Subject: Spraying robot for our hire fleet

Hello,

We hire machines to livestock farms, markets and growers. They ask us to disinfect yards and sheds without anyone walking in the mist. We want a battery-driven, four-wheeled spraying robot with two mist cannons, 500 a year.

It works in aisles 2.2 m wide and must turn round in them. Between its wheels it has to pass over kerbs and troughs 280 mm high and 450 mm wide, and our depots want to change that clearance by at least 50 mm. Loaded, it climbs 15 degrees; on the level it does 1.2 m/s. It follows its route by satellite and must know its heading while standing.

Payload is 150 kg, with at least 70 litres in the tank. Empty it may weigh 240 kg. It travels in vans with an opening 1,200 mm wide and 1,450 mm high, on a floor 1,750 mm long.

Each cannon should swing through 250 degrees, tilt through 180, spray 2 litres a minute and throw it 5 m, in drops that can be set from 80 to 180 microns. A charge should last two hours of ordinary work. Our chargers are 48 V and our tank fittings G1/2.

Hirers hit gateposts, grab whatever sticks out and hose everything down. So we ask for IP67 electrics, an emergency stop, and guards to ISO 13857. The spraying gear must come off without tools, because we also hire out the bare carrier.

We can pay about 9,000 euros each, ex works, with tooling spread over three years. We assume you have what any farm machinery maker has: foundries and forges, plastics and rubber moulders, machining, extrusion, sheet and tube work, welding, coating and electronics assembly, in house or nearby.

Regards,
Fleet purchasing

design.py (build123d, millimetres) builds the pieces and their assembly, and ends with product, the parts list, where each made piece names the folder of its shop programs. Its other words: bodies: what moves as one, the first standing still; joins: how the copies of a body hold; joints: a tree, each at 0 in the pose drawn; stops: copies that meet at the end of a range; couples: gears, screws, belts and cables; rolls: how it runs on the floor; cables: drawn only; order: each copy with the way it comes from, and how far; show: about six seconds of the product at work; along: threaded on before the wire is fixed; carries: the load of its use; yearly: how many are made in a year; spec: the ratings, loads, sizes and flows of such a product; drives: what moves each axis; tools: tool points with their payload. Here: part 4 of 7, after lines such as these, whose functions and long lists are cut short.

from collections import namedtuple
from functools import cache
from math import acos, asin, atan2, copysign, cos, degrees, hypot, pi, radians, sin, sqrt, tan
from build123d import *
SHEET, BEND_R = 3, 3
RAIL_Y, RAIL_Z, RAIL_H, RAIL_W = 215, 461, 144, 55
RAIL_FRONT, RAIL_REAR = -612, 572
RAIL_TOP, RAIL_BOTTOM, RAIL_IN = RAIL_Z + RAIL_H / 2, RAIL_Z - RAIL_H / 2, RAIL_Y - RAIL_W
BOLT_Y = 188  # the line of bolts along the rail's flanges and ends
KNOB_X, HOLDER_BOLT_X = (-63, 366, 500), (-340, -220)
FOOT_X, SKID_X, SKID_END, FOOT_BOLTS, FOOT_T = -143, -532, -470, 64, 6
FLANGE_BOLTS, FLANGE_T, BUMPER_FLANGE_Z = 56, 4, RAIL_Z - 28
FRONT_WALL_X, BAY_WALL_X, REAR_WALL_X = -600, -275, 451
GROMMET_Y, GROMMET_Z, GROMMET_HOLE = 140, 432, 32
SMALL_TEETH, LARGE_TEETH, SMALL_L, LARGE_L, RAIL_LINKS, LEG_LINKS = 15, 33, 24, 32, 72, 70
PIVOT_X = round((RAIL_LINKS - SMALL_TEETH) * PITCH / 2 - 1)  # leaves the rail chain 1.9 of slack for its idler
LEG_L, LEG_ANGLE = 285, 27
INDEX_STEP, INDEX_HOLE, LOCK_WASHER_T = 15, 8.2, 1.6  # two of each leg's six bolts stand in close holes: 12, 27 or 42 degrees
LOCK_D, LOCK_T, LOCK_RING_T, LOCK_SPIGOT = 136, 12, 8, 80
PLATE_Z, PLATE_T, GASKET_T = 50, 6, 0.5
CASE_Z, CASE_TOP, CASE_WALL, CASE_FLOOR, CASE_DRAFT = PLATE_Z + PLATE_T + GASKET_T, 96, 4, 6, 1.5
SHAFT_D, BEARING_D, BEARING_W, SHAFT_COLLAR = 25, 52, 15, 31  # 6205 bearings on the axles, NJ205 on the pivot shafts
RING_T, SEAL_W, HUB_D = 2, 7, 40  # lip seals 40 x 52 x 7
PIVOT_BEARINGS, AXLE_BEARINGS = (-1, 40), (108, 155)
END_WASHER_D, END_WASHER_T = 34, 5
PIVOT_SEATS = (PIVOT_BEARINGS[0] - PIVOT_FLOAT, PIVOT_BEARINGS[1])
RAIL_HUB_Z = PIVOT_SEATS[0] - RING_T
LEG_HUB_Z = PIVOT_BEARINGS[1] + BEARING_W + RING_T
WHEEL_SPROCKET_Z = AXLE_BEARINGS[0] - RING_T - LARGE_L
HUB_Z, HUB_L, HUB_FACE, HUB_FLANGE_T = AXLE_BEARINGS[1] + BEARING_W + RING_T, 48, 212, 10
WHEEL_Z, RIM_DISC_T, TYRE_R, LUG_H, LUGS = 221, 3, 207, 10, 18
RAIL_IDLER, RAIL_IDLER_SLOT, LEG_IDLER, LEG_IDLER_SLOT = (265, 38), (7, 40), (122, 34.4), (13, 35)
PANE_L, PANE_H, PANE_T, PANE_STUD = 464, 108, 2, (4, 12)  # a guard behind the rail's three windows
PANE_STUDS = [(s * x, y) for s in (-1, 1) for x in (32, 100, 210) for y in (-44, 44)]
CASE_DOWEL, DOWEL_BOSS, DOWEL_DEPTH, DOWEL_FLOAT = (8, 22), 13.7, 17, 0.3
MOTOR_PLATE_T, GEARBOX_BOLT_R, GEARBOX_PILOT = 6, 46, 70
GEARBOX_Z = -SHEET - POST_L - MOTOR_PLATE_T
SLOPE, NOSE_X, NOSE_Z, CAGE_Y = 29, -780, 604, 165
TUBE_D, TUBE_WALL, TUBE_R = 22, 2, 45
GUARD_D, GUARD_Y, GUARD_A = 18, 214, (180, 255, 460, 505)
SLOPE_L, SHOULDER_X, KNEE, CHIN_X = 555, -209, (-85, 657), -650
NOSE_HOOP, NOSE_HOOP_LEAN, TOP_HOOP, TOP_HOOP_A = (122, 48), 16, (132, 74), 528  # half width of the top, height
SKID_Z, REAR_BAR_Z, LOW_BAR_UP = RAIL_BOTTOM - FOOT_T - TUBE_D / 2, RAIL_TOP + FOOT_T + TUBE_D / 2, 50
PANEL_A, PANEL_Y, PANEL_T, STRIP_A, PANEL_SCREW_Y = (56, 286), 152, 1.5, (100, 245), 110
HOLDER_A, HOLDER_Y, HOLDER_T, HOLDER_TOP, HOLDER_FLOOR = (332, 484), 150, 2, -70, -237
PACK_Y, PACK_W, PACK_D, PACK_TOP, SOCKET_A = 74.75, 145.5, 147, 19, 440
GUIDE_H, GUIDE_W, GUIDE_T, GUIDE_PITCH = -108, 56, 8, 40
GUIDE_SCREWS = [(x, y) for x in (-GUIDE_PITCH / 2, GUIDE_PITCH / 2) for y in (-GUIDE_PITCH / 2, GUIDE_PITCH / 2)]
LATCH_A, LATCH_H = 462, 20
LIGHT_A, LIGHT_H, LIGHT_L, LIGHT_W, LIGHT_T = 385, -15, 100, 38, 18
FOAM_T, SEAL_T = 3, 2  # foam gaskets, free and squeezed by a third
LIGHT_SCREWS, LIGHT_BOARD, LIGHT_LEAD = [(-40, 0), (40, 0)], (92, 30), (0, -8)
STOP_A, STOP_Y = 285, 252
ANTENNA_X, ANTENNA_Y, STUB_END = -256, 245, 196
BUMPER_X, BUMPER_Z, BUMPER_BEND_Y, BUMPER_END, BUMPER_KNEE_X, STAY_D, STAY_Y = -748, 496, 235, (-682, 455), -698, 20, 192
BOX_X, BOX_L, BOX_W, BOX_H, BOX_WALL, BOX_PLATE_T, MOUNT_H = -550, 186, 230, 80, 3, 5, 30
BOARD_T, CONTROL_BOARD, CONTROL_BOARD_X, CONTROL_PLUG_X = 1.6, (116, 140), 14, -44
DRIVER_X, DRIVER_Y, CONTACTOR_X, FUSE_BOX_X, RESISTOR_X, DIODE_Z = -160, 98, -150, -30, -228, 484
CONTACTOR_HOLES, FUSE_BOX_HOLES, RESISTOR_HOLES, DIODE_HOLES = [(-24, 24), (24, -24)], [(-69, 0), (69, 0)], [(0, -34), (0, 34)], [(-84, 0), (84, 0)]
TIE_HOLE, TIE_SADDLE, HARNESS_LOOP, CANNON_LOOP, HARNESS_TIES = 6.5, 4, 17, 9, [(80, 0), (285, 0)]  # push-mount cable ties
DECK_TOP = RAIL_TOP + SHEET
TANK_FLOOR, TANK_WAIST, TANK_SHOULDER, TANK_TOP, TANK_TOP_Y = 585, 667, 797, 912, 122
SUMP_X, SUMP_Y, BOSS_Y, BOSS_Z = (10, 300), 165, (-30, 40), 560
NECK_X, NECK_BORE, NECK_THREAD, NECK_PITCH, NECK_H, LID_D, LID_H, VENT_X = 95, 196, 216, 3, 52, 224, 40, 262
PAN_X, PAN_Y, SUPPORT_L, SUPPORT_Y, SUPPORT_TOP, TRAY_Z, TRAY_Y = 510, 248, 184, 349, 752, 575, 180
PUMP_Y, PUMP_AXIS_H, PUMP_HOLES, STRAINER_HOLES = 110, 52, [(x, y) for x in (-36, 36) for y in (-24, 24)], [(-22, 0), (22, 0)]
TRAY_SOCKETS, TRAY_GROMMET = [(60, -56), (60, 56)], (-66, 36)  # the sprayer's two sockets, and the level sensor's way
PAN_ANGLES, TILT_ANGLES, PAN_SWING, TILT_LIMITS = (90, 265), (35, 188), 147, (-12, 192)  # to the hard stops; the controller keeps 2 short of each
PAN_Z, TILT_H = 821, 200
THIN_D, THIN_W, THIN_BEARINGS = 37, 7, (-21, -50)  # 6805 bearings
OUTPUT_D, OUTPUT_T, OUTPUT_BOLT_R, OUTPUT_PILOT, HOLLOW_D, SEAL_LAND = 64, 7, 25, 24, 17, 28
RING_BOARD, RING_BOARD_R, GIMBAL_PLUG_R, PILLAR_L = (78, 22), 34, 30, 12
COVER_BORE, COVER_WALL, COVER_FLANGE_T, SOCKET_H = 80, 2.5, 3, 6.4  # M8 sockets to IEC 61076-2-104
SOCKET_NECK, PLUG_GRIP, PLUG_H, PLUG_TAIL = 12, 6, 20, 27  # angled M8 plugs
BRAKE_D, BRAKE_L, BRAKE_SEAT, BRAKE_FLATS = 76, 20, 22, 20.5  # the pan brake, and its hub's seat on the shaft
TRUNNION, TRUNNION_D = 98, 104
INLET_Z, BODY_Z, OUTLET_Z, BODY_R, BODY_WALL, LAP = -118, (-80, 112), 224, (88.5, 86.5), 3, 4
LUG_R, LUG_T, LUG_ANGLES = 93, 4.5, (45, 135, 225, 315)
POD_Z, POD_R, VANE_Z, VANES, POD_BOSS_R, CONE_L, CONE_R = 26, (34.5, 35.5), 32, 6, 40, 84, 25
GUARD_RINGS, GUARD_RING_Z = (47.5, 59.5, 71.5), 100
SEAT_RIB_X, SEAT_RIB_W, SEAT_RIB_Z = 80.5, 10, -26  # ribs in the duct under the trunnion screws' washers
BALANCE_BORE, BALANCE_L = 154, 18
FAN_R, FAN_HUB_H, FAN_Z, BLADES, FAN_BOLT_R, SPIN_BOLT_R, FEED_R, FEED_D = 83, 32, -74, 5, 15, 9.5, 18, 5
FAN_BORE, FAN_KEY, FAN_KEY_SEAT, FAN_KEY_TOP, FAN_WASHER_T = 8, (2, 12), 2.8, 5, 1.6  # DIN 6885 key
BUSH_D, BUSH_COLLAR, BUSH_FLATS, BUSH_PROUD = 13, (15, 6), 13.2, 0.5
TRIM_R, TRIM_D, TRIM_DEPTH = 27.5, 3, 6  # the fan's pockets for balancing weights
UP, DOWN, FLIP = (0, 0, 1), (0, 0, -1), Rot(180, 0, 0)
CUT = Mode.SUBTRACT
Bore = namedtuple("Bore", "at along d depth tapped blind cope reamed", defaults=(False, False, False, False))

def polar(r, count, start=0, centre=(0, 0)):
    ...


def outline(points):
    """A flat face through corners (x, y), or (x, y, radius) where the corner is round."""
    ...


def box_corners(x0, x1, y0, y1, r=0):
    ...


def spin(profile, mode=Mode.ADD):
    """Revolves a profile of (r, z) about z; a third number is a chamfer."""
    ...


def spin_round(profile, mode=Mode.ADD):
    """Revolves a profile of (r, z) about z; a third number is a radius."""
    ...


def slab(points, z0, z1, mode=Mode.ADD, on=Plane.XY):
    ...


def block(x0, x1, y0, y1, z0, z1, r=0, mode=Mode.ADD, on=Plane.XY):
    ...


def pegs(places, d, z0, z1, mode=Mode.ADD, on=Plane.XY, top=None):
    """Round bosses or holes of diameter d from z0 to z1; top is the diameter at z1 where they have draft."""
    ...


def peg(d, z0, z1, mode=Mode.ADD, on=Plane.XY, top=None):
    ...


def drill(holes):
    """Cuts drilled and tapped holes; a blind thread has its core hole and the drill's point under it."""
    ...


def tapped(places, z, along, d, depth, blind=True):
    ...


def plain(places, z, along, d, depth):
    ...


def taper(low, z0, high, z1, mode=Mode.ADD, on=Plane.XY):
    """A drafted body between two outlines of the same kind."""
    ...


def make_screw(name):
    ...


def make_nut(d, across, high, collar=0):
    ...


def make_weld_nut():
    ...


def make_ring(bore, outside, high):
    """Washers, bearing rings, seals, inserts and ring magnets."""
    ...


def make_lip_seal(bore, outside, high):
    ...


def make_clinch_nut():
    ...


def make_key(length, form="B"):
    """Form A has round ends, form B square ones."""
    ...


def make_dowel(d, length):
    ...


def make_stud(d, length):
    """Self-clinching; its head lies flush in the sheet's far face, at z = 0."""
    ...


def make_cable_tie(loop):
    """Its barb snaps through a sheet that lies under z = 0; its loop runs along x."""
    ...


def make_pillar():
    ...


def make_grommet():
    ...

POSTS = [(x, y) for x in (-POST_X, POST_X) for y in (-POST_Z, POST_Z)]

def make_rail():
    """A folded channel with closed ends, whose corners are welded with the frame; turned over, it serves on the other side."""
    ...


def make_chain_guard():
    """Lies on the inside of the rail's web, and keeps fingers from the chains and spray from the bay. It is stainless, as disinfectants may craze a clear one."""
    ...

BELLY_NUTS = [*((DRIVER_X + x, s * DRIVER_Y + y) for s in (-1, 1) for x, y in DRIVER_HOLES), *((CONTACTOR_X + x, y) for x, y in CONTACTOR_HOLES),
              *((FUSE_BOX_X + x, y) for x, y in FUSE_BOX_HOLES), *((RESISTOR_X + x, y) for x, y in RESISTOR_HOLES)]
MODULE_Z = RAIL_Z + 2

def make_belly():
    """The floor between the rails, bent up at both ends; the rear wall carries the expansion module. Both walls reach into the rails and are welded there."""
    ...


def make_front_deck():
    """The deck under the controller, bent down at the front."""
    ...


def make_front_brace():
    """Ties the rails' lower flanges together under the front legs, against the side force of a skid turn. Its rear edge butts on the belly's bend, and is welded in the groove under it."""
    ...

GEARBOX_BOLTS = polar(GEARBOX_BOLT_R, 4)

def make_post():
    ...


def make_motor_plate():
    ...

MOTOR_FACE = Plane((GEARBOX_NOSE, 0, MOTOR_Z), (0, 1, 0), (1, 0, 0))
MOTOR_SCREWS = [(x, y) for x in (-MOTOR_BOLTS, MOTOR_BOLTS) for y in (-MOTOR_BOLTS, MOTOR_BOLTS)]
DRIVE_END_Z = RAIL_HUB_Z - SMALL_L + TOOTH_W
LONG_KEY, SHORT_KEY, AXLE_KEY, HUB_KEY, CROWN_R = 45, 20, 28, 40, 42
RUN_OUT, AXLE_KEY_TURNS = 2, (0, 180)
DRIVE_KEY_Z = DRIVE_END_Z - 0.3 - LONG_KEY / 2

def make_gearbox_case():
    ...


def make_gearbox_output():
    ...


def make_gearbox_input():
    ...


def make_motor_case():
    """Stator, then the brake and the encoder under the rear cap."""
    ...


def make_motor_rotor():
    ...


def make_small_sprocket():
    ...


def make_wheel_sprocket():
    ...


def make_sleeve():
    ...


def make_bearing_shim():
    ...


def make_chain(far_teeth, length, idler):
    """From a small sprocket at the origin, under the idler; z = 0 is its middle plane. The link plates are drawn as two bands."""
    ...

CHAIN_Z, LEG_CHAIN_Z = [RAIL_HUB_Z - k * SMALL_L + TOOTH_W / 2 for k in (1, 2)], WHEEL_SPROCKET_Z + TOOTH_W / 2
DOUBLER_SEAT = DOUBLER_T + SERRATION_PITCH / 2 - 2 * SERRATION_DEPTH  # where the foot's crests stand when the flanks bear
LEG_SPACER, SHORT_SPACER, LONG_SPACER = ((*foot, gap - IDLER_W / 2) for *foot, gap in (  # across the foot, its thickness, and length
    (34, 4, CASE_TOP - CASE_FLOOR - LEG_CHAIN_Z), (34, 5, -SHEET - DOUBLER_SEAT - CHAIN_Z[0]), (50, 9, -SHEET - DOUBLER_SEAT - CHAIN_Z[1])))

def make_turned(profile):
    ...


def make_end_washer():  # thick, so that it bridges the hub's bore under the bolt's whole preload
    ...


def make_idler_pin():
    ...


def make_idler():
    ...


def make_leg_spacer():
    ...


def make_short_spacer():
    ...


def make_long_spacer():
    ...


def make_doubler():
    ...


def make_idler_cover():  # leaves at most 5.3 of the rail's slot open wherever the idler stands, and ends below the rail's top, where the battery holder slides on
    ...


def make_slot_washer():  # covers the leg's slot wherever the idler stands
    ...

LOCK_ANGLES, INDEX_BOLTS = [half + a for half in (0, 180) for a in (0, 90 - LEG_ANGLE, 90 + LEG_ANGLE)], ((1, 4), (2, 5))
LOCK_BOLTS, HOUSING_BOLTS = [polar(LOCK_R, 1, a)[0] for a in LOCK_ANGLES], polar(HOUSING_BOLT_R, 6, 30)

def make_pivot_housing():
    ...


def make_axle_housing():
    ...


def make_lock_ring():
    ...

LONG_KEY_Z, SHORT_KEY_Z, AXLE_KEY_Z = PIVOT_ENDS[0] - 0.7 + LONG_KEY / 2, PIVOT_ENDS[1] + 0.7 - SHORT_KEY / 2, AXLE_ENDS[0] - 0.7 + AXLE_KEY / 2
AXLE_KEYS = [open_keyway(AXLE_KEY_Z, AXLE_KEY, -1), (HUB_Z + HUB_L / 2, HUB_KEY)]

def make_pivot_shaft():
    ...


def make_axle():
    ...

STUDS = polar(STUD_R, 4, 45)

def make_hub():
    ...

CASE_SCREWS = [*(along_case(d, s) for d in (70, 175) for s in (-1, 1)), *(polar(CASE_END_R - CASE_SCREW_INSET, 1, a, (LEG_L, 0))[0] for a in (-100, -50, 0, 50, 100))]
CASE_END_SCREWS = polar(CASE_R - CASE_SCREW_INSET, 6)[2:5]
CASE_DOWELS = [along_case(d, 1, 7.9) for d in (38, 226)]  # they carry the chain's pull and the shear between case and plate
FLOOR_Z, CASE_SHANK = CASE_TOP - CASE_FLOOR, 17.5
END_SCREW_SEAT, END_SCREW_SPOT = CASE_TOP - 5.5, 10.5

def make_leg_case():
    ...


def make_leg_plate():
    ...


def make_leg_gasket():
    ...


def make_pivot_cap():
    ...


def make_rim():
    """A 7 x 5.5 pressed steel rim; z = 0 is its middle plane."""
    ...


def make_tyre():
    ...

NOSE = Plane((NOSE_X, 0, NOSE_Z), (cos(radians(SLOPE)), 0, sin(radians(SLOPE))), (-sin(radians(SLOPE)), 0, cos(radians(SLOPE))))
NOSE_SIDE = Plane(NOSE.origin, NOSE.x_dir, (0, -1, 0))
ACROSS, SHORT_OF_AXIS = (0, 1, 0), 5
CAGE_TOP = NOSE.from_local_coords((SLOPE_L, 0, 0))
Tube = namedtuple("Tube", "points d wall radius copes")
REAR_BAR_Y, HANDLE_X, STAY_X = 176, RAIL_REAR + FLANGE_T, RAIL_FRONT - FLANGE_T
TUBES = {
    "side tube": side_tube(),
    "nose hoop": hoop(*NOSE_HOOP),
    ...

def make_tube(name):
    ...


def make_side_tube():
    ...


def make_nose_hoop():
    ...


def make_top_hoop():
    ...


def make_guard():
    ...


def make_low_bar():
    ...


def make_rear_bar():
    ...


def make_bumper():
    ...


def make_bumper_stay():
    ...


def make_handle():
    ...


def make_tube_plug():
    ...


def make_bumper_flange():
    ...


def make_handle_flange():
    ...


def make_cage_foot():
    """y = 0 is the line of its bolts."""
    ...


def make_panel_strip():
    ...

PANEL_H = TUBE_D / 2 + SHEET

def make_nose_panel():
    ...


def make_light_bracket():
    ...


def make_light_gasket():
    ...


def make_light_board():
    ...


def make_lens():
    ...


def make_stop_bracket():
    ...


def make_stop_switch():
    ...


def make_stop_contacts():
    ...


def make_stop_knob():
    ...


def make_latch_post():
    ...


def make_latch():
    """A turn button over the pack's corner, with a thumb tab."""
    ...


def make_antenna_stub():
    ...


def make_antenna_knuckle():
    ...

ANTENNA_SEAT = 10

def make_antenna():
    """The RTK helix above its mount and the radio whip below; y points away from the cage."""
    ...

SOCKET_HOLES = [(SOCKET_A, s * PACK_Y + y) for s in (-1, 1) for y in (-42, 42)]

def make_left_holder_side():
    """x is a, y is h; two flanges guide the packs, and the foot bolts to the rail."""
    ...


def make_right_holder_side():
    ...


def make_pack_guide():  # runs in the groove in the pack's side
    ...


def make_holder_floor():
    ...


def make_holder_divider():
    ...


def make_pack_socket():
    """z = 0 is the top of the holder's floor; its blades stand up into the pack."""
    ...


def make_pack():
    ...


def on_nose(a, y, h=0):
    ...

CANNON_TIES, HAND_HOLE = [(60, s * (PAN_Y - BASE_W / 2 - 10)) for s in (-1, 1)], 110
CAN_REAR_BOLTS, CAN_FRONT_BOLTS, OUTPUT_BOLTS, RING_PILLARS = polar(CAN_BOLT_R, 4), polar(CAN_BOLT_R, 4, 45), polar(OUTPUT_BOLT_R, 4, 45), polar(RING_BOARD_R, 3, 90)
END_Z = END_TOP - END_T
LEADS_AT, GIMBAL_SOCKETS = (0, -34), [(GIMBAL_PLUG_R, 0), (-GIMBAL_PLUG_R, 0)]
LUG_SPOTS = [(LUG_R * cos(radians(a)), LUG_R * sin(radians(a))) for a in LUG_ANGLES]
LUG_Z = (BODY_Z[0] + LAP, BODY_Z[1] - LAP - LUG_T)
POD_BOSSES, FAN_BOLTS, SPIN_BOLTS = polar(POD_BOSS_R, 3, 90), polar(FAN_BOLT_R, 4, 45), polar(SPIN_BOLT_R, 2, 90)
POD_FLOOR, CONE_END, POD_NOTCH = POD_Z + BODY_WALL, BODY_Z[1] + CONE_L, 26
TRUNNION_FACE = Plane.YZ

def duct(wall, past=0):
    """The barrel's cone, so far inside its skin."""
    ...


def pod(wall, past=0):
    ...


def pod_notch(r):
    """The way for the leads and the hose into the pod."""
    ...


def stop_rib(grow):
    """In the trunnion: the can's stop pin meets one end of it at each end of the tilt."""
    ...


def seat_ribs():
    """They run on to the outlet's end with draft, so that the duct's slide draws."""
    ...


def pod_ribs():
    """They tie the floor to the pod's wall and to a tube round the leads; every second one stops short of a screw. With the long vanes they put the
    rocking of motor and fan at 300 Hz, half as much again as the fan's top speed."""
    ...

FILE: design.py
def make_barrel():
    corner = LUG_SPOTS[0][0]
    with BuildPart() as barrel:
        spin(duct(0))
        peg(TRUNNION_D + 1.2, 60, TRUNNION, on=TRUNNION_FACE, top=TRUNNION_D)
        with BuildPart(mode=Mode.PRIVATE) as pocket:
            peg(TRUNNION_D - 7.2, 60, TRUNNION, on=TRUNNION_FACE, top=TRUNNION_D - 5.6)
            spin(duct(0), CUT)
            pegs(OUTPUT_BOLTS, 9.6, 60, TRUNNION, CUT, TRUNNION_FACE, 8.6)
            peg(OUTPUT_PILOT + 6.4, 60, TRUNNION, CUT, TRUNNION_FACE, OUTPUT_PILOT + 5)
            taper(stop_rib(0.5), 60, stop_rib(0), TRUNNION, CUT, TRUNNION_FACE)
        add(pocket.part, mode=CUT)
        for z in LUG_Z:
            for sx in (-1, 1):
                for sy in (-1, 1):
                    slab([(sx * 46, sy * (corner + 6.5)), (sx * (corner + 5), sy * (corner + 4.6), 5), (sx * (corner + 5), sy * 50), (sx * 46, sy * 50)], z, z + LUG_T)
            pegs(LUG_SPOTS, 4.5, z, z + LUG_T, CUT)
        with BuildPart(mode=Mode.PRIVATE) as bore:
            spin(duct(BODY_WALL, 1))
            add(seat_ribs(), mode=CUT)
        add(bore.part, mode=CUT)
        peg(OUTPUT_PILOT - 0.4, 70, TRUNNION, CUT, TRUNNION_FACE, OUTPUT_PILOT + 0.3)
        pegs(OUTPUT_BOLTS, 4.3, SEAT_RIB_X - 2, TRUNNION, CUT, TRUNNION_FACE, 4.8)
        # the motor pod on its guide vanes
        spin_round(pod(0))
        for k in range(VANES):
            vane = Plane.XY.rotated((0, 0, 360 * (k + 0.5) / VANES))
            taper(outline(box_corners(POD_R[0] - 1, BODY_R[1] - 1.5, -0.9, 0.9)), VANE_Z, outline(box_corners(POD_R[0] - 1, BODY_R[1] - 1.5, -1.6, 1.6)), BODY_Z[1], on=vane)
        for r in GUARD_RINGS:  # they keep a finger from the fan
            spin([(r - 1.1, GUARD_RING_Z), (r + 1.1, GUARD_RING_Z), (r + 1.3, BODY_Z[1]), (r - 1.3, BODY_Z[1])])
        pegs(POD_BOSSES, 7, BODY_Z[1] - 14, BODY_Z[1], top=7.4)
        pegs(POD_BOSSES, 2.6, BODY_Z[1] - 11.5, BODY_Z[1], CUT, top=2.85)
        spin_round(pod(BODY_WALL, 1), CUT)
        add(pod_notch(POD_R[1] + 2), mode=CUT)
        pod_ribs()
        pegs(FAN_BOLTS, 4.5, POD_Z, POD_FLOOR, CUT)
    return barrel.part


# The slots are 7.6 wide and the blades 44 behind them; ISO 13857 asks for 20 behind a slot of up to 8.
GRILLE_Z, GRILLE_R, GRILLE_HUB, GRILLE_RINGS, GRILLE_SPOKES, BAR_W = INLET_Z + 5, 76, 25.5, (34.6, 45.2, 55.8, 66.4), 12, 3


def band_bosses(z, way):
    """The four screw bosses of the inlet ring or the nozzle, from its joint face at z."""
    face = Plane((0, 0, z), (1, 0, 0), (0, 0, way))
    pegs(LUG_SPOTS, 9.4, 0, 15, on=face, top=8.6)
    pegs(LUG_SPOTS, 3.45, 0, 12.5, CUT, face, 3.2)


def inlet_room(past=0):
    joint, bore = LUG_Z[0], BODY_R[0] + 0.6
    return [(0, joint + past), (bore, joint + past), (bore - 0.4, joint - 22, 20), (GRILLE_R + 6.2, INLET_Z + 3, 1), (GRILLE_R + 3.4, INLET_Z + 3), (GRILLE_R + 2.6, GRILLE_Z + 3), (0, GRILLE_Z + 3)]


def make_inlet_grille():
    joint, rim = LUG_Z[0], BODY_R[0] + 3.6
    with BuildPart() as inlet:
        spin_round([(0, joint), (rim, joint), (rim - 0.5, joint - 22.5, 23), (GRILLE_R + 8.6, INLET_Z, 3), (GRILLE_R + 0.8, INLET_Z, 2), (GRILLE_R, GRILLE_Z), (0, GRILLE_Z)])
        band_bosses(joint, -1)
        spin_round(inlet_room(1), CUT)
        with BuildSketch(Plane.XY.offset(GRILLE_Z)):
            Circle(GRILLE_R - 0.5)
            Circle(GRILLE_HUB, mode=CUT)
            add([make_ring(2 * r - BAR_W, 2 * r + BAR_W, 1).faces().sort_by(Axis.Z)[0] for r in GRILLE_RINGS], mode=CUT)
            with PolarLocations(GRILLE_R / 2, GRILLE_SPOKES):
                Rectangle(GRILLE_R, BAR_W, mode=CUT)
        extrude(amount=3, mode=CUT)
    return inlet.part


BALANCE_PROFILE = [(BALANCE_BORE / 2, 0, 1), (BODY_R[0], 0, 0.5), (BODY_R[0], -BALANCE_L, 1), (BALANCE_BORE / 2, -BALANCE_L, 1)]


def make_balance_ring():  # lies in the inlet ring against the barrel's end, and brings the barrel's centre of mass onto the tilt axis
    return make_turned(BALANCE_PROFILE)


NOZZLE_Z, OUTLET_R, FLUTES, FLUTE_Z = BODY_Z[1] - LAP, 78, 12, 160


def nozzle_skin(inset, z0=0, z1=0):
    return [(0, NOZZLE_Z - z0), (BODY_R[1] + 4.2 - inset, NOZZLE_Z - z0), (BODY_R[1] + 3.8 - inset, NOZZLE_Z + 22), (BODY_R[1] + 1.6 - inset, NOZZLE_Z + 28), (BODY_R[1] - inset, FLUTE_Z + 10, 150),
            (OUTLET_R - inset, OUTLET_Z + z1), (0, OUTLET_Z + z1)]


def make_nozzle():
    with BuildPart() as flutes:
        with BuildSketch(Plane.XY.offset(FLUTE_Z)):
            with PolarLocations(82, FLUTES):
                Rectangle(24, 22)
        extrude(amount=OUTLET_Z - FLUTE_Z, taper=-1.5)
        spin_round(nozzle_skin(1.4), CUT)
    with BuildPart() as nozzle:
        spin_round(nozzle_skin(0))
        band_bosses(NOZZLE_Z, 1)
        spin_round(nozzle_skin(3.5), CUT)
        add(flutes.part, mode=CUT)
    return nozzle.part


def cone(wall, past=0):
    return [(0, BODY_Z[1] - past), (POD_R[1] - wall, BODY_Z[1] - past), (POD_R[1] - wall - 0.4, BODY_Z[1] + 14, 60), (CONE_R + 1 - wall, CONE_END - wall, 4 - wall), (0, CONE_END - wall)]


def make_pod_cone():
    """The atomiser motor's heat sink: its face is screwed to the floor with heat paste, and the fan's air sweeps the cone."""
    with BuildPart() as piece:
        spin_round(cone(0))
        for a in (90, 210, 330):
            slab([(POD_R[1] - 2, -5), (POD_BOSS_R + 5, -5, 5), (POD_BOSS_R + 5, 5, 5), (POD_R[1] - 2, 5)], BODY_Z[1], BODY_Z[1] + SHEET, on=Plane.XY.rotated((0, 0, a)))
        spin_round(cone(BODY_WALL), CUT)
        pegs(POD_BOSSES, 4, BODY_Z[1], BODY_Z[1] + SHEET, CUT)
        peg(10.3, CONE_END - BODY_WALL, CONE_END, CUT)
        pegs(SPIN_BOLTS, 3.4, CONE_END - BODY_WALL, CONE_END, CUT)
        pegs([(FEED_R, 0)], FEED_D + 0.1, CONE_END - BODY_WALL, CONE_END, CUT)
    return piece.part


FAN_HUB_R, FAN_BOSS_L, BLADE_T = 34, 16, 2.8
# The fan is moulded on a steel bush that stands proud of it at both ends, so that nut, washer and shoulder clamp only metal: 4 N m on the nut give 60 MPa on the bush's faces.
# It is balanced on its own motor to ISO 21940 G6.3, with brass slugs bonded into the pockets in its face.
BUSH_Z, TRIM_POCKETS = (FAN_HUB_H - FAN_BOSS_L - BUSH_PROUD, FAN_HUB_H + BUSH_PROUD), polar(TRIM_R, BLADES, 180 / BLADES)
BUSH_COLLAR_Z = [(sum(BUSH_Z) + s * BUSH_COLLAR[1]) / 2 for s in (-1, 1)]
BUSH_PROFILE = [(FAN_BORE / 2, BUSH_Z[0], 0.3), (BUSH_D / 2, BUSH_Z[0], 0.3), (BUSH_D / 2, BUSH_COLLAR_Z[0], 0.3), *((BUSH_COLLAR[0] / 2, z) for z in BUSH_COLLAR_Z), (BUSH_D / 2, BUSH_COLLAR_Z[1], 0.3),
                (BUSH_D / 2, BUSH_Z[1], 0.3), (FAN_BORE / 2, BUSH_Z[1], 0.3)]
# At 12000 rpm the blades take 0.24 to 0.3 N m, and move 0.3 m3/s.
BLADE_ROWS = [(30, 12, 9), (58, 14, 5.5), (FAN_R + 1, 14, 3.7)]  # radius, half chord across, half chord along the axis


def blade(under=None):
    """One twisted blade; with under, all that lies between its middle and that height."""
    mid = FAN_HUB_H / 2
    sections = [[(-y, mid - z - BLADE_T / 2 if under is None else under), (y, mid + z - BLADE_T / 2 if under is None else under),
                 (y, mid + z + BLADE_T / 2 * (under is None)), (-y, mid - z + BLADE_T / 2 * (under is None))] for _, y, z in BLADE_ROWS]
    return Solid.make_loft([Wire.make_polygon([(row[0], y, z) for y, z in section]) for row, section in zip(BLADE_ROWS, sections)])


def fan_hub(wall, past=0):
    return [(0, -past), (FAN_HUB_R - wall, -past), (FAN_HUB_R - wall - 0.4, FAN_HUB_H - wall, 4 - wall), (0, FAN_HUB_H - wall)]


def bush_body():
    """The bush without its bore. Its collar holds it in the nylon, and two flats on the collar drive the fan."""
    with BuildPart() as body:
        spin([(0, BUSH_Z[0]), *BUSH_PROFILE[1:-1], (0, BUSH_Z[1])])
        for s in (-1, 1):
            block(-BUSH_D, BUSH_D, *sorted((s * BUSH_FLATS / 2, s * BUSH_D)), *BUSH_Z, mode=CUT)
    return body.part


def make_fan_bush():
    with BuildPart() as bush:
        spin(BUSH_PROFILE)
        add(bush_body(), mode=Mode.INTERSECT)
        block(0, FAN_KEY_TOP, -FAN_KEY[0] / 2, FAN_KEY[0] / 2, *BUSH_Z, mode=CUT)
    return bush.part

def make_fan():
    with BuildPart() as fan:
        add([blade().rotate(Axis.Z, 360 * k / BLADES, transform=True) for k in range(BLADES)])
        peg(2 * FAN_R, 0, FAN_HUB_H, Mode.INTERSECT)
        spin_round(fan_hub(0))
        with BuildPart(mode=Mode.PRIVATE) as roots:  # under each blade the hub's draft runs the other way
            add([blade(-1).rotate(Axis.Z, 360 * k / BLADES, transform=True) for k in range(BLADES)])
            peg(2 * FAN_HUB_R + 0.4, 0, FAN_HUB_H, Mode.INTERSECT, top=2 * FAN_HUB_R + 1.2)
        add(roots.part)
        spin_round(fan_hub(BODY_WALL, 1), CUT)
        peg(BUSH_D + 6, FAN_HUB_H - FAN_BOSS_L, FAN_HUB_H - 1, top=BUSH_D + 6.6)
        pegs(TRIM_POCKETS, TRIM_D + 4.6, FAN_HUB_H - TRIM_DEPTH - 2, FAN_HUB_H - 2, top=TRIM_D + 5)
        pegs(TRIM_POCKETS, TRIM_D, FAN_HUB_H - TRIM_DEPTH, FAN_HUB_H, CUT, top=TRIM_D + 0.2)
        add(bush_body(), mode=CUT)
    return fan.part


FAN_MOTOR_L, SPIN_MOTOR_L, MOTOR_FINS, MOTOR_FIN_R = 62, 40, 12, 44
FAN_FACE, FAN_SEAT = (FAN_Z + FAN_HUB_H - z - POD_Z for z in reversed(BUSH_Z))  # the bush's ends, from the motor's seat
FAN_SHOULDER_D, FAN_TIP = 12, FAN_FACE - 11


def make_fan_motor():
    """It stands on the pod's nose, in the fan's air: its 66 W of loss warm the fins by about 30 K."""
    with BuildPart() as motor:
        spin([(0, 2), (8, 2), (8, 0), (21, 0, 1), (21, -FAN_MOTOR_L, 2), (FAN_SHOULDER_D / 2 + 0.03, -FAN_MOTOR_L), (FAN_SHOULDER_D / 2 + 0.03, -54), (12.5, -54), (12.5, -10), (0, -10)])
        with BuildSketch(Plane.XY.offset(-2)):
            with PolarLocations((MOTOR_FIN_R + 20) / 2, MOTOR_FINS, 180 / MOTOR_FINS):
                Rectangle(MOTOR_FIN_R - 20, 1.8)
        extrude(amount=4 - FAN_MOTOR_L)
        pegs(FAN_BOLTS, 4, -7, 0, CUT)
    return motor.part


def fan_key(mode=Mode.ADD):
    (wide, long), middle = FAN_KEY, (FAN_FACE + FAN_SEAT) / 2
    slab(box_corners(-wide / 2, wide / 2, middle - long / 2, middle + long / 2, wide / 2), FAN_KEY_SEAT, FAN_KEY_SEAT + wide, mode, Plane.YZ)


def make_fan_key():
    with BuildPart() as key:
        fan_key()
    return key.part


def make_fan_rotor():
    seat, shoulder = FAN_BORE / 2 - 0.005, FAN_SHOULDER_D / 2
    with BuildPart() as rotor:
        spin([(0, FAN_TIP), (3, FAN_TIP, 0.5), (3, FAN_FACE + 1), (seat, FAN_FACE + 1, 0.3), (seat, FAN_SEAT), (shoulder, FAN_SEAT), (shoulder, -53.9), (12, -53.9), (12, -10.1), (0, -10.1)])
        fan_key(CUT)
    return rotor.part


def make_atomiser_motor():
    with BuildPart() as motor:
        spin([(2.03, 2), (5, 2), (5, 0), (14, 0, 0.5), (14, -SPIN_MOTOR_L, 1.5), (0, -SPIN_MOTOR_L), (0, -34), (7.5, -34), (7.5, -9), (2.03, -9)])
        pegs(SPIN_BOLTS, 3, -6.5, 0, CUT)
    return motor.part


ATOMISER_Z, ATOMISER_HUB_R, SET_SCREW_Z, SHAFT_FLAT = CONE_END + 3, 10, 5, 1.5


def make_atomiser_rotor():
    with BuildPart() as rotor:
        spin([(0, -33.9), (7, -33.9), (7, -9.1), (2, -9.1), (2, 18, 0.3), (0, 18)])
        block(-3, -SHAFT_FLAT, -3, 3, 7, 15, mode=CUT)
    return rotor.part


CUP_WEB, CUP_L, CUP_RIM_R, GALLERY_R, GALLERY_LIP, CUP_PILOT = (10, 13), 27, 29, 24.5, 3, 8
CUP_SCREWS = polar(6.8, 2, 90)
ATOMISER_PROFILE = [(GALLERY_R - GALLERY_LIP, 0), (GALLERY_R + 2, 0, 0.5), (GALLERY_R + 2, CUP_WEB[1]), (CUP_RIM_R, CUP_L), (CUP_RIM_R - 1, CUP_L), (GALLERY_R, CUP_WEB[1]),
                    (CUP_PILOT / 2 + 0.01, CUP_WEB[1]), (CUP_PILOT / 2 + 0.01, CUP_WEB[0]), (GALLERY_R, CUP_WEB[0]), (GALLERY_R, 2), (GALLERY_R - GALLERY_LIP, 2)]
ATOMISER_HOLES = [hole for places, d in ((polar(GALLERY_R - 1.6, 6), 3), (CUP_SCREWS, 3.2)) for hole in plain(places, CUP_WEB[1], DOWN, d, CUP_WEB[1] - CUP_WEB[0])]
ATOMISER_HUB_PROFILE = [(2.01, 0, 0.3), (ATOMISER_HUB_R, 0, 0.5), (ATOMISER_HUB_R, CUP_WEB[0], 0.3), (CUP_PILOT / 2, CUP_WEB[0]), (CUP_PILOT / 2, CUP_WEB[1] - 0.5, 0.4), (2.01, CUP_WEB[1] - 0.5)]
ATOMISER_HUB_HOLES = [Bore((-ATOMISER_HUB_R, 0, SET_SCREW_Z), (1, 0, 0), 3, 2 * ATOMISER_HUB_R, True),  # two set screws, which balance each other
                      *tapped(CUP_SCREWS, CUP_WEB[0], DOWN, 3, CUP_WEB[0], False)]


def make_atomiser():
    """A spinning cup. The feed tube reaches into the gallery at its back, whose lip keeps the liquid in. Six holes lead on to the inside of the cone,
    where the spin presses the film to the wall and drives it to the rim, just outside the nozzle."""
    with BuildPart() as atomiser:
        spin(ATOMISER_PROFILE)
        drill(ATOMISER_HOLES)
    return atomiser.part


def make_atomiser_hub():
    with BuildPart() as hub:
        spin(ATOMISER_HUB_PROFILE)
        drill(ATOMISER_HUB_HOLES)
    return hub.part


FEED_END, FEED_L = ATOMISER_Z + CUP_WEB[0] - 3, 50
TUBES["feed tube"] = Tube([(0, -FEED_L, 0), (0, 0, 0)], FEED_D, 0.5, 0, [])


def make_feed_tube():
    return make_tube("feed tube")


# ================================================================ where everything goes
def facing(at, way, x=None):
    return Location(Plane(origin=tuple(at), x_dir=x, z_dir=way))


def spots(places, z, turn=Location()):
    return [Pos(x, y, z) * turn for x, y in places]


def copies(piece, frames, places=(Location(),)):
    return [frame * place * piece for frame in frames for place in places]


LR, REARWARD, FORWARD = (-1, 1), (1, 0, 0), (-1, 0, 0)
SIDES = [facing((0, s * RAIL_Y, RAIL_Z), (0, s, 0), REARWARD) for s in LR]
LEG_WAY = (sin(radians(LEG_ANGLE)), 0, -cos(radians(LEG_ANGLE)))
LEGS = [facing((x, s * RAIL_Y, RAIL_Z), (0, s, 0), LEG_WAY) for s in LR for x in (-PIVOT_X, PIVOT_X)]  # front left, rear left, front right, rear right
AXLES = [leg * Pos(LEG_L, 0, 0) for leg in LEGS]
WHEELS = [axle * Pos(0, 0, WHEEL_Z) for axle in AXLES]
MOTORS = [side * Location(MOTOR_FACE) for side in SIDES]
RAIL_IDLERS = [side * Pos(s * RAIL_IDLER[0], RAIL_IDLER[1], -SHEET) * FLIP for side in SIDES for s in LR]  # in the order of the legs; z runs from the wall to the sprocket
LEG_IDLERS = [leg * Pos(*LEG_IDLER, FLOOR_Z) * FLIP for leg in LEGS]
RAIL_SPACERS = [place * Pos(0, 0, DOUBLER_SEAT) for place in RAIL_IDLERS]
IDLERS = [place * Pos(0, 0, spacer[-1]) for place, spacer in zip(LEG_IDLERS + RAIL_SPACERS, [LEG_SPACER] * 4 + [SHORT_SPACER, LONG_SPACER] * 2)]
INDEX_PLACES, CLAMP_PLACES = ([leg * Pos(*spot, LOCK_T + LOCK_WASHER_T) for k, leg in enumerate(LEGS) for n, spot in enumerate(LOCK_BOLTS) if (n in INDEX_BOLTS[k // 2]) == index]
                              for index in (True, False))
ON_NOSE = [Location(NOSE)]
SKID_BOLT_X, FOOT_BOLT_X = ([x + s * FOOT_BOLTS / 2 for s in LR] for x in (SKID_X, FOOT_X))
END_FLANGES = [facing((x, s * BOLT_Y, z), way, UP) for x, z, way in ((RAIL_FRONT, BUMPER_FLANGE_Z, FORWARD), (RAIL_REAR, RAIL_Z, REARWARD)) for s in LR]
FLANGE_SPOTS = [(s * FLANGE_BOLTS / 2, 0) for s in LR]
WELD_NUTS = [place for k, s in enumerate(LR) for place in (
    *(Pos(x, s * BOLT_Y, RAIL_TOP - SHEET) * FLIP for x in (*KNOB_X, *HOLDER_BOLT_X, *FOOT_BOLT_X)), *(Pos(x, s * BOLT_Y, RAIL_BOTTOM + SHEET) for x in SKID_BOLT_X),
    *(flange * spot for flange in END_FLANGES[k::2] for spot in spots(FLANGE_SPOTS, -SHEET, FLIP)))]
TUBE_ENDS = [*(facing((BUMPER_END[0], s * BUMPER_END[1], BUMPER_Z), (BUMPER_END[0] - BUMPER_X, s * (BUMPER_END[1] - BUMPER_BEND_Y), 0)) for s in LR),
             *(facing((SKID_END, s * CAGE_Y, SKID_Z), REARWARD) for s in LR), *(facing((FOOT_X, s * REAR_BAR_Y, REAR_BAR_Z), (0, s, 0)) for s in LR)]
CHIN_WAY = (NOSE.origin - Vector(CHIN_X, 0, SKID_Z)).normalized()
NOSE_HOOP_AT = ON_NOSE[0] * Pos(TUBE_R, 0, -TUBE_R) * Rot(0, -NOSE_HOOP_LEAN, 0) * Pos(0, 0, TUBE_R)
LIGHTS = [facing(on_nose(LIGHT_A, s * (GUARD_Y + GUARD_D / 2 + SHEET), LIGHT_H), (0, s, 0), NOSE.x_dir * -s) for s in LR]
STOP = [ON_NOSE[0] * Pos(STOP_A, STOP_Y, GUARD_D / 2 + SHEET)]
LATCHES = [ON_NOSE[0] * Pos(LATCH_A, s * CAGE_Y, 0) * Rot(0, 0, 90 + 90 * s) for s in LR]
STUBS = [facing((ANTENNA_X, s * CAGE_Y, CAGE_TOP.Z), (0, s, 0), REARWARD) for s in LR]
ANTENNAS = [Pos(ANTENNA_X, s * ANTENNA_Y, CAGE_TOP.Z) * Rot(0, 0, 90 - 90 * s) for s in LR]
PANEL_SCREWS = [(a, s * PANEL_SCREW_Y) for a in STRIP_A for s in LR]
PACKS = [ON_NOSE[0] * Pos(sum(HOLDER_A) / 2, s * PACK_Y, HOLDER_FLOOR) for s in LR]
GUIDES = [facing(on_nose(sum(HOLDER_A) / 2, s * (HOLDER_Y - HOLDER_T), GUIDE_H), (0, -s, 0), NOSE.x_dir * s) for s in LR]
SOCKETS = [ON_NOSE[0] * Pos(SOCKET_A, s * PACK_Y, HOLDER_FLOOR) for s in LR]
BOX = [Pos(BOX_X, 0, RAIL_TOP + MOUNT_H)]
CONTROL = BOX[0] * Pos(CONTROL_BOARD_X, 0, BOX_PLATE_T + PILLAR_L)
FLOOR_TOP = RAIL_BOTTOM + SHEET
DRIVERS, CONTACTOR, FUSE_BOX = [Pos(DRIVER_X, s * DRIVER_Y, FLOOR_TOP) for s in LR], [Pos(CONTACTOR_X, 0, FLOOR_TOP)], Pos(FUSE_BOX_X, 0, FLOOR_TOP)
CANNON_TIE_PLACES = [facing((PAN_X + x, y, SUPPORT_TOP - SHEET), DOWN, ACROSS) for x, y in CANNON_TIES]
DIODES = [facing((BAY_WALL_X + SHEET, 0, DIODE_Z), REARWARD, ACROSS)]
MODULE = [facing((REAR_WALL_X, 0, MODULE_Z), REARWARD, ACROSS)]
TRAY = [Pos(PAN_X, 0, TRAY_Z)]
STRAINER = TRAY[0] * Pos(0, 0, SHEET)
GROMMETS = [*(facing((x, s * y, GROMMET_Z), REARWARD) for x, y in ((FRONT_WALL_X, 45), (BAY_WALL_X, 22), (REAR_WALL_X - SHEET, GROMMET_Y)) for s in LR), TRAY[0] * Pos(*TRAY_GROMMET)]
SPRAYER_SOCKETS = [TRAY[0] * place for place in spots(TRAY_SOCKETS, 0)]
KNOBS = [Pos(x, s * BOLT_Y, DECK_TOP) for s in LR for x in KNOB_X]
NECK = [Pos(NECK_X, 0, TANK_TOP)]
BOSSES = [facing((SUMP_X[1], y, BOSS_Z), REARWARD, DOWN) for y in BOSS_Y]
PUMPS = [TRAY[0] * Pos(0, s * PUMP_Y, SHEET) * Rot(0, 0, 90 - 90 * s) for s in LR]
BASES = [Pos(PAN_X, s * PAN_Y, SUPPORT_TOP) for s in LR]
PAN_CANS = [Pos(PAN_X, s * PAN_Y, PAN_Z) * Rot(0, 0, 90 + 90 * s) for s in LR]  # the right one is turned round, so that both arms stand outside in mid range
PANS = [Pos(can.position) * Rot(0, 0, angle) for can, angle in zip(PAN_CANS, PAN_ANGLES)]
ARMS = [pan * Pos(0, 0, TILT_H) * Rot(90, 0, 0) for pan in PANS]
TILT_CANS = [arm * Pos(0, 0, TRUNNION) * FLIP for arm in ARMS]
TILTS = [arm * Rot(0, 0, angle) * Pos(0, 0, TRUNNION) * FLIP for arm, angle in zip(ARMS, TILT_ANGLES)]
BARRELS = [arm * Rot(0, 0, angle) * facing((0, 0, 0), REARWARD, UP) for arm, angle in zip(ARMS, TILT_ANGLES)]
SPINNERS = [barrel * Rot(0, 0, 90) for barrel in BARRELS]
TRUNNION_SEATS = [barrel * facing((SEAT_RIB_X - (z - SEAT_RIB_Z + 2) / 100, y, z), FORWARD) for barrel in BARRELS for y, z in OUTPUT_BOLTS]
CANS, OUTPUTS = PAN_CANS + TILT_CANS, PANS + TILTS  # left pan, right pan, left tilt, right tilt
BACKS = [can * Pos(0, 0, -BRAKE_L) for can in PAN_CANS] + TILT_CANS  # what lies behind the end plate stands further back in a pan cartridge
RING_BOARDS = [back * Pos(0, 0, END_Z - PILLAR_L) * FLIP for back in BACKS]
GIMBAL_PLUGS = [[board * place for place in spots(GIMBAL_SOCKETS, BOARD_T + SOCKET_H + SOCKET_NECK)] for board in RING_BOARDS]

if __name__ == "__main__":
    inner_ring, outer_ring = make_ring(SHAFT_D, 33.6, BEARING_W), make_ring(34.1, BEARING_D, BEARING_W)
    thin_inner, thin_outer = make_ring(SHAFT_D, 28.8, THIN_W), make_ring(29.3, THIN_D, THIN_W)
    small, sleeve, washer, shim, pillar = make_small_sprocket(), make_sleeve(), make_end_washer(), make_bearing_shim(), make_pillar()
    up = lambda *heights: [Pos(0, 0, z) for z in heights]
    down = lambda *heights: [Pos(0, 0, z) * FLIP for z in heights]
    assembly = Compound(children=[
        *copies(make_rail(), SIDES),  # Rail
        Location() * make_belly(),  # Belly-1
        Location() * make_front_deck(),  # Front deck-1
        Pos(0, 0, RAIL_BOTTOM) * make_front_brace(),  # Front brace-1
        *copies(make_cable_tie(HARNESS_LOOP), spots(HARNESS_TIES, FLOOR_TOP)),  # Harness tie
        *copies(make_cable_tie(CANNON_LOOP), CANNON_TIE_PLACES),  # Cannon tie
        *copies(make_weld_nut(), WELD_NUTS),  # Weld nut
        *copies(make_clinch_nut(), [*spots(BELLY_NUTS, RAIL_BOTTOM, FLIP), *(DIODES[0] * p for p in spots(DIODE_HOLES, -SHEET, FLIP))]),  # Belly nut
        *copies(make_grommet(), GROMMETS),  # Grommet
        *copies(make_doubler(), SIDES, [Pos(s * RAIL_IDLER[0], 0, -SHEET) * Rot(0, 180, 0) for s in LR]),  # Doubler
        *copies(make_stud(*PANE_STUD), SIDES, spots(PANE_STUDS, 0, FLIP)),  # Guard stud
        *copies(make_chain_guard(), SIDES, down(-SHEET)),  # Chain guard
        *copies(make_ring(4.3, 9, 0.8), SIDES, spots(PANE_STUDS, -SHEET - PANE_T, FLIP)),  # Guard washer
        *copies(make_nut(4, 7, 3.2, 1.8), SIDES, spots(PANE_STUDS, -SHEET - PANE_T - 0.8, FLIP)),  # Guard nut
        *copies(make_post(), SIDES, spots(POSTS, -SHEET)),  # Post
        *copies(make_motor_plate(), SIDES, up(GEARBOX_Z)),  # Motor plate
        *copies(make_screw("Post bolt"), SIDES, spots(POSTS, 0)),  # Post bolt
        *copies(make_gearbox_case(), SIDES),  # Gearbox
        *copies(make_gearbox_output(), SIDES),  # Gearbox output
        *copies(make_gearbox_input(), MOTORS),  # Gearbox input
        *copies(make_screw("Gearbox bolt"), SIDES, spots(GEARBOX_BOLTS, GEARBOX_Z + MOTOR_PLATE_T)),  # Gearbox bolt
        *copies(make_motor_case(), MOTORS),  # Traction motor
        *copies(make_motor_rotor(), MOTORS),  # Traction rotor
        *copies(make_screw("Motor screw"), MOTORS, spots(MOTOR_SCREWS, 10)),  # Motor screw
        *copies(make_key(LONG_KEY), SIDES, up(DRIVE_KEY_Z)),  # Drive key
        *copies(small, SIDES, down(DRIVE_END_Z, DRIVE_END_Z - SMALL_L)),  # Drive sprocket
        *copies(washer, SIDES, up(DRIVE_END_Z)),  # Drive end washer
        *copies(make_screw("Drive end bolt"), SIDES, up(DRIVE_END_Z + END_WASHER_T)),  # Drive end bolt
        *copies(make_chain(SMALL_TEETH, PIVOT_X, RAIL_IDLER), SIDES, [Pos(0, 0, CHAIN_Z[0]) * Rot(0, 180, 0), Pos(0, 0, CHAIN_Z[1])]),  # Rail chain
        *copies(make_leg_spacer(), LEG_IDLERS),  # Leg spacer
        *copies(make_short_spacer(), RAIL_SPACERS[::2]),  # Short spacer
        *copies(make_long_spacer(), RAIL_SPACERS[1::2]),  # Long spacer
        *copies(make_idler_pin(), IDLERS),  # Idler pin
        *copies(make_idler(), IDLERS),  # Idler
        *copies(make_idler_cover(), RAIL_IDLERS, down(-SHEET)),  # Idler cover
        *copies(make_screw("Front idler screw"), RAIL_IDLERS[::2], down(-SHEET - 2)),  # Front idler screw
        *copies(make_screw("Rear idler screw"), RAIL_IDLERS[1::2], down(-SHEET - 2)),  # Rear idler screw
        *copies(make_slot_washer(), LEG_IDLERS, down(-CASE_FLOOR)),  # Slot washer
        *copies(make_screw("Leg idler screw"), LEG_IDLERS, down(-CASE_FLOOR - SHEET)),  # Leg idler screw
        *copies(make_pivot_housing(), LEGS),  # Pivot housing
        *copies(make_lock_ring(), LEGS, up(-SHEET - LOCK_RING_T)),  # Lock ring
        *copies(make_ring(8.4, 16, LOCK_WASHER_T), LEGS, spots(LOCK_BOLTS, LOCK_T)),  # Lock washer
        *copies(make_screw("Lock bolt"), CLAMP_PLACES),  # Lock bolt
        *copies(make_screw("Index bolt"), INDEX_PLACES),  # Index bolt
        *copies(make_leg_plate(), LEGS, up(PLATE_Z)),  # Leg plate
        *copies(make_screw("Pivot housing screw"), LEGS, spots(HOUSING_BOLTS, PLATE_Z + PLATE_T)),  # Pivot housing screw
        *copies(make_leg_gasket(), LEGS, up(PLATE_Z + PLATE_T)),  # Leg gasket
        *copies(make_dowel(*CASE_DOWEL), LEGS, spots(CASE_DOWELS, PLATE_Z)),  # Case dowel
        *copies(make_leg_case(), LEGS),  # Leg case
        *copies(make_screw("Case screw"), LEGS, spots(CASE_SCREWS, PLATE_Z, FLIP)),  # Case screw
        *copies(make_screw("Case end screw"), LEGS, spots(CASE_END_SCREWS, END_SCREW_SEAT)),  # Case end screw
        *copies(make_pivot_cap(), LEGS, up(CASE_TOP)),  # Pivot cap
        *copies(make_axle_housing(), AXLES),  # Axle housing
        *copies(make_screw("Axle housing screw"), AXLES, spots(HOUSING_BOLTS, FLOOR_Z, FLIP)),  # Axle housing screw
        *copies(outer_ring, LEGS, up(*PIVOT_BEARINGS)),  # Pivot bearing outer
        *copies(inner_ring, LEGS, up(*PIVOT_SEATS)),  # Pivot bearing inner
        *copies(outer_ring, AXLES, up(*AXLE_BEARINGS)),  # Axle bearing outer
        *copies(inner_ring, AXLES, up(*AXLE_BEARINGS)),  # Axle bearing inner
        *copies(make_lip_seal(HUB_D, BEARING_D, SEAL_W), LEGS, down(RAIL_HUB_Z - 1)),  # Pivot seal
        *copies(make_lip_seal(HUB_D, BEARING_D, SEAL_W), AXLES, up(HUB_Z + 1)),  # Axle seal
        *copies(make_pivot_shaft(), LEGS),  # Pivot shaft
        *copies(shim, LEGS, up(RAIL_HUB_Z, LEG_HUB_Z - RING_T)),  # Pivot shim
        *copies(make_key(LONG_KEY), LEGS, up(LONG_KEY_Z)),  # Pivot key
        *copies(make_key(SHORT_KEY), LEGS, up(SHORT_KEY_Z)),  # Leg sprocket key
        *[leg * Pos(0, 0, RAIL_HUB_Z - (1 + k % 2) * SMALL_L) * small for k, leg in enumerate(LEGS)],  # Rail sprocket
        *[leg * Pos(0, 0, RAIL_HUB_Z - (2 - k % 2) * SMALL_L) * sleeve for k, leg in enumerate(LEGS)],  # Sleeve
        *copies(small, LEGS, down(LEG_HUB_Z + SMALL_L)),  # Leg sprocket
        *copies(washer, LEGS, [*down(RAIL_HUB_Z - 2 * SMALL_L), *up(LEG_HUB_Z + SMALL_L)]),  # Shaft end washer
        *copies(make_screw("Shaft end bolt"), LEGS, [*down(RAIL_HUB_Z - 2 * SMALL_L - END_WASHER_T), *up(LEG_HUB_Z + SMALL_L + END_WASHER_T)]),  # Shaft end bolt
        *copies(make_chain(LARGE_TEETH, LEG_L, LEG_IDLER), LEGS, up(LEG_CHAIN_Z)),  # Leg chain
        *copies(make_axle(), AXLES),  # Axle
        *copies(shim, AXLES, up(AXLE_BEARINGS[0] - RING_T, HUB_Z - RING_T)),  # Axle shim
        *copies(make_key(AXLE_KEY), AXLES, [Pos(0, 0, AXLE_KEY_Z) * Rot(0, 0, turn) for turn in AXLE_KEY_TURNS]),  # Wheel sprocket key
        *copies(make_key(HUB_KEY, "A"), AXLES, [Pos(0, 0, AXLE_KEYS[1][0]) * Rot(0, 0, turn) for turn in AXLE_KEY_TURNS]),  # Hub key
        *copies(make_wheel_sprocket(), AXLES, up(WHEEL_SPROCKET_Z)),  # Wheel sprocket
        *copies(make_hub(), AXLES),  # Hub
        *copies(washer, AXLES, [*down(WHEEL_SPROCKET_Z), *up(HUB_Z + HUB_L)]),  # Axle end washer
        *copies(make_screw("Axle end bolt"), AXLES, [*down(WHEEL_SPROCKET_Z - END_WASHER_T), *up(HUB_Z + HUB_L + END_WASHER_T)]),  # Axle end bolt
        *copies(make_screw("Wheel stud"), AXLES, spots(STUDS, HUB_FACE - HUB_FLANGE_T, FLIP)),  # Wheel stud
        *copies(make_rim(), WHEELS),  # Rim
        *copies(make_tyre(), [facing(wheel.position, (0, -1, 0), DOWN) for wheel in WHEELS]),  # Tyre
        *copies(make_nut(10, 16, 8.4, 3), AXLES, spots(STUDS, HUB_FACE + RIM_DISC_T)),  # Wheel nut
        *copies(make_side_tube(), [Pos(0, s * CAGE_Y, 0) for s in LR]),  # Side tube
        NOSE_HOOP_AT * make_nose_hoop(),  # Nose hoop-1
        ON_NOSE[0] * Pos(TOP_HOOP_A, 0, 0) * make_top_hoop(),  # Top hoop-1
        *copies(make_guard(), ON_NOSE, [Pos(0, -CAGE_Y, 0) * FLIP, Pos(0, CAGE_Y, 0)]),  # Guard
        facing(Vector(CHIN_X, 0, SKID_Z) + CHIN_WAY * LOW_BAR_UP, CHIN_WAY, Vector(ACROSS).cross(CHIN_WAY)) * make_low_bar(),  # Low bar-1
        Pos(FOOT_X, 0, REAR_BAR_Z) * make_rear_bar(),  # Rear bar-1
        *copies(make_cage_foot(), [Pos(x, s * BOLT_Y, z) * Rot(0, 0, 90 - 90 * s) for x, z in ((SKID_X, RAIL_BOTTOM - FOOT_T), (FOOT_X, RAIL_TOP)) for s in LR]),  # Cage foot
        *copies(make_screw("Frame bolt"), [*(Pos(x, s * BOLT_Y, RAIL_BOTTOM - FOOT_T) * FLIP for s in LR for x in SKID_BOLT_X), *(Pos(x, s * BOLT_Y, RAIL_TOP + FOOT_T) for s in LR for x in FOOT_BOLT_X)]),  # Frame bolt
        *copies(make_panel_strip(), ON_NOSE, [Pos(a, 0, TUBE_D / 2) for a in STRIP_A]),  # Panel strip
        *copies(make_clinch_nut(), ON_NOSE, spots(PANEL_SCREWS, TUBE_D / 2, FLIP)),  # Panel nut
        ON_NOSE[0] * Pos(0, 0, PANEL_H) * make_nose_panel(),  # Nose panel-1
        *copies(make_screw("Panel screw"), ON_NOSE, spots(PANEL_SCREWS, PANEL_H + PANEL_T)),  # Panel screw
        *copies(make_light_bracket(), LIGHTS),  # Light bracket
        *copies(make_light_gasket(), LIGHTS),  # Light gasket
        *copies(make_light_board(), LIGHTS, up(SEAL_T)),  # Light board
        *copies(make_lens(), LIGHTS, up(SEAL_T)),  # Lens
        *copies(make_ring(3.2, 7, SEAL_T), LIGHTS, spots(LIGHT_SCREWS, 0)),  # Light spacer
        *copies(make_ring(3.2, 7, 0.5), LIGHTS, spots(LIGHT_SCREWS, -SHEET, FLIP)),  # Light sealing washer
        *copies(make_screw("Light screw"), LIGHTS, spots(LIGHT_SCREWS, -SHEET - 0.5, FLIP)),  # Light screw
        STOP[0] * Pos(0, 0, -SHEET) * make_stop_bracket(),  # Stop bracket-1
        STOP[0] * make_stop_switch(),  # Stop switch-1
        STOP[0] * make_stop_knob(),  # Stop button-1
        STOP[0] * make_stop_contacts(),  # Stop contacts-1
        *copies(make_latch_post(), LATCHES),  # Latch post
        *copies(make_latch(), LATCHES, up(LATCH_H)),  # Latch
        *copies(make_ring(6.4, 11, 0.5), LATCHES, up(LATCH_H + SHEET)),  # Wave washer

        *copies(make_screw("Latch screw"), LATCHES, up(LATCH_H + SHEET + 0.5)),  # Latch screw
        *copies(make_antenna_stub(), STUBS),  # Antenna stub
        *copies(make_antenna_knuckle(), STUBS, up(STUB_END - CAGE_Y)),  # Antenna knuckle
        *copies(make_antenna(), ANTENNAS),  # Antenna
        *copies(make_screw("Antenna screw"), STUBS, up(ANTENNA_Y + ANTENNA_SEAT - CAGE_Y)),  # Antenna screw
        Pos(0, 0, BUMPER_Z) * make_bumper(),  # Bumper-1
        *copies(make_tube_plug(), TUBE_ENDS),  # Tube plug
        *copies(make_bumper_stay(), [Pos(0, s * STAY_Y, 0) for s in LR]),  # Bumper stay
        *copies(make_bumper_flange(), [END_FLANGES[0] * Rot(0, 0, 180), END_FLANGES[1]]),  # Bumper flange
        Location() * make_handle(),  # Handle-1
        *copies(make_handle_flange(), END_FLANGES[2:]),  # Handle flange
        *copies(make_ring(8.4, 16, 1.6), END_FLANGES, spots(FLANGE_SPOTS, FLANGE_T)),  # Flange washer
        *copies(make_screw("Flange bolt"), END_FLANGES, spots(FLANGE_SPOTS, FLANGE_T + 1.6)),  # Flange bolt
        Location(NOSE_SIDE) * make_left_holder_side(),  # Left holder side-1
        Location(NOSE_SIDE) * make_right_holder_side(),  # Right holder side-1
        ON_NOSE[0] * Pos(0, 0, HOLDER_FLOOR) * make_holder_floor(),  # Holder floor-1
        Location(NOSE_SIDE) * Pos(sum(HOLDER_A) / 2, HOLDER_FLOOR, 0) * make_holder_divider(),  # Holder divider-1
        *copies(make_screw("Holder bolt"), [Pos(x, s * BOLT_Y, RAIL_TOP + HOLDER_T) for s in LR for x in HOLDER_BOLT_X]),  # Holder bolt
        *copies(make_pack_guide(), GUIDES),  # Pack guide
        *copies(make_screw("Guide screw"), GUIDES, spots(GUIDE_SCREWS, -HOLDER_T, FLIP)),  # Guide screw
        *copies(make_pack_socket(), SOCKETS),  # Pack socket
        *copies(make_screw("Socket screw"), ON_NOSE, spots(SOCKET_HOLES, HOLDER_FLOOR)),  # Socket screw
        *copies(make_pack(), PACKS),  # Battery pack
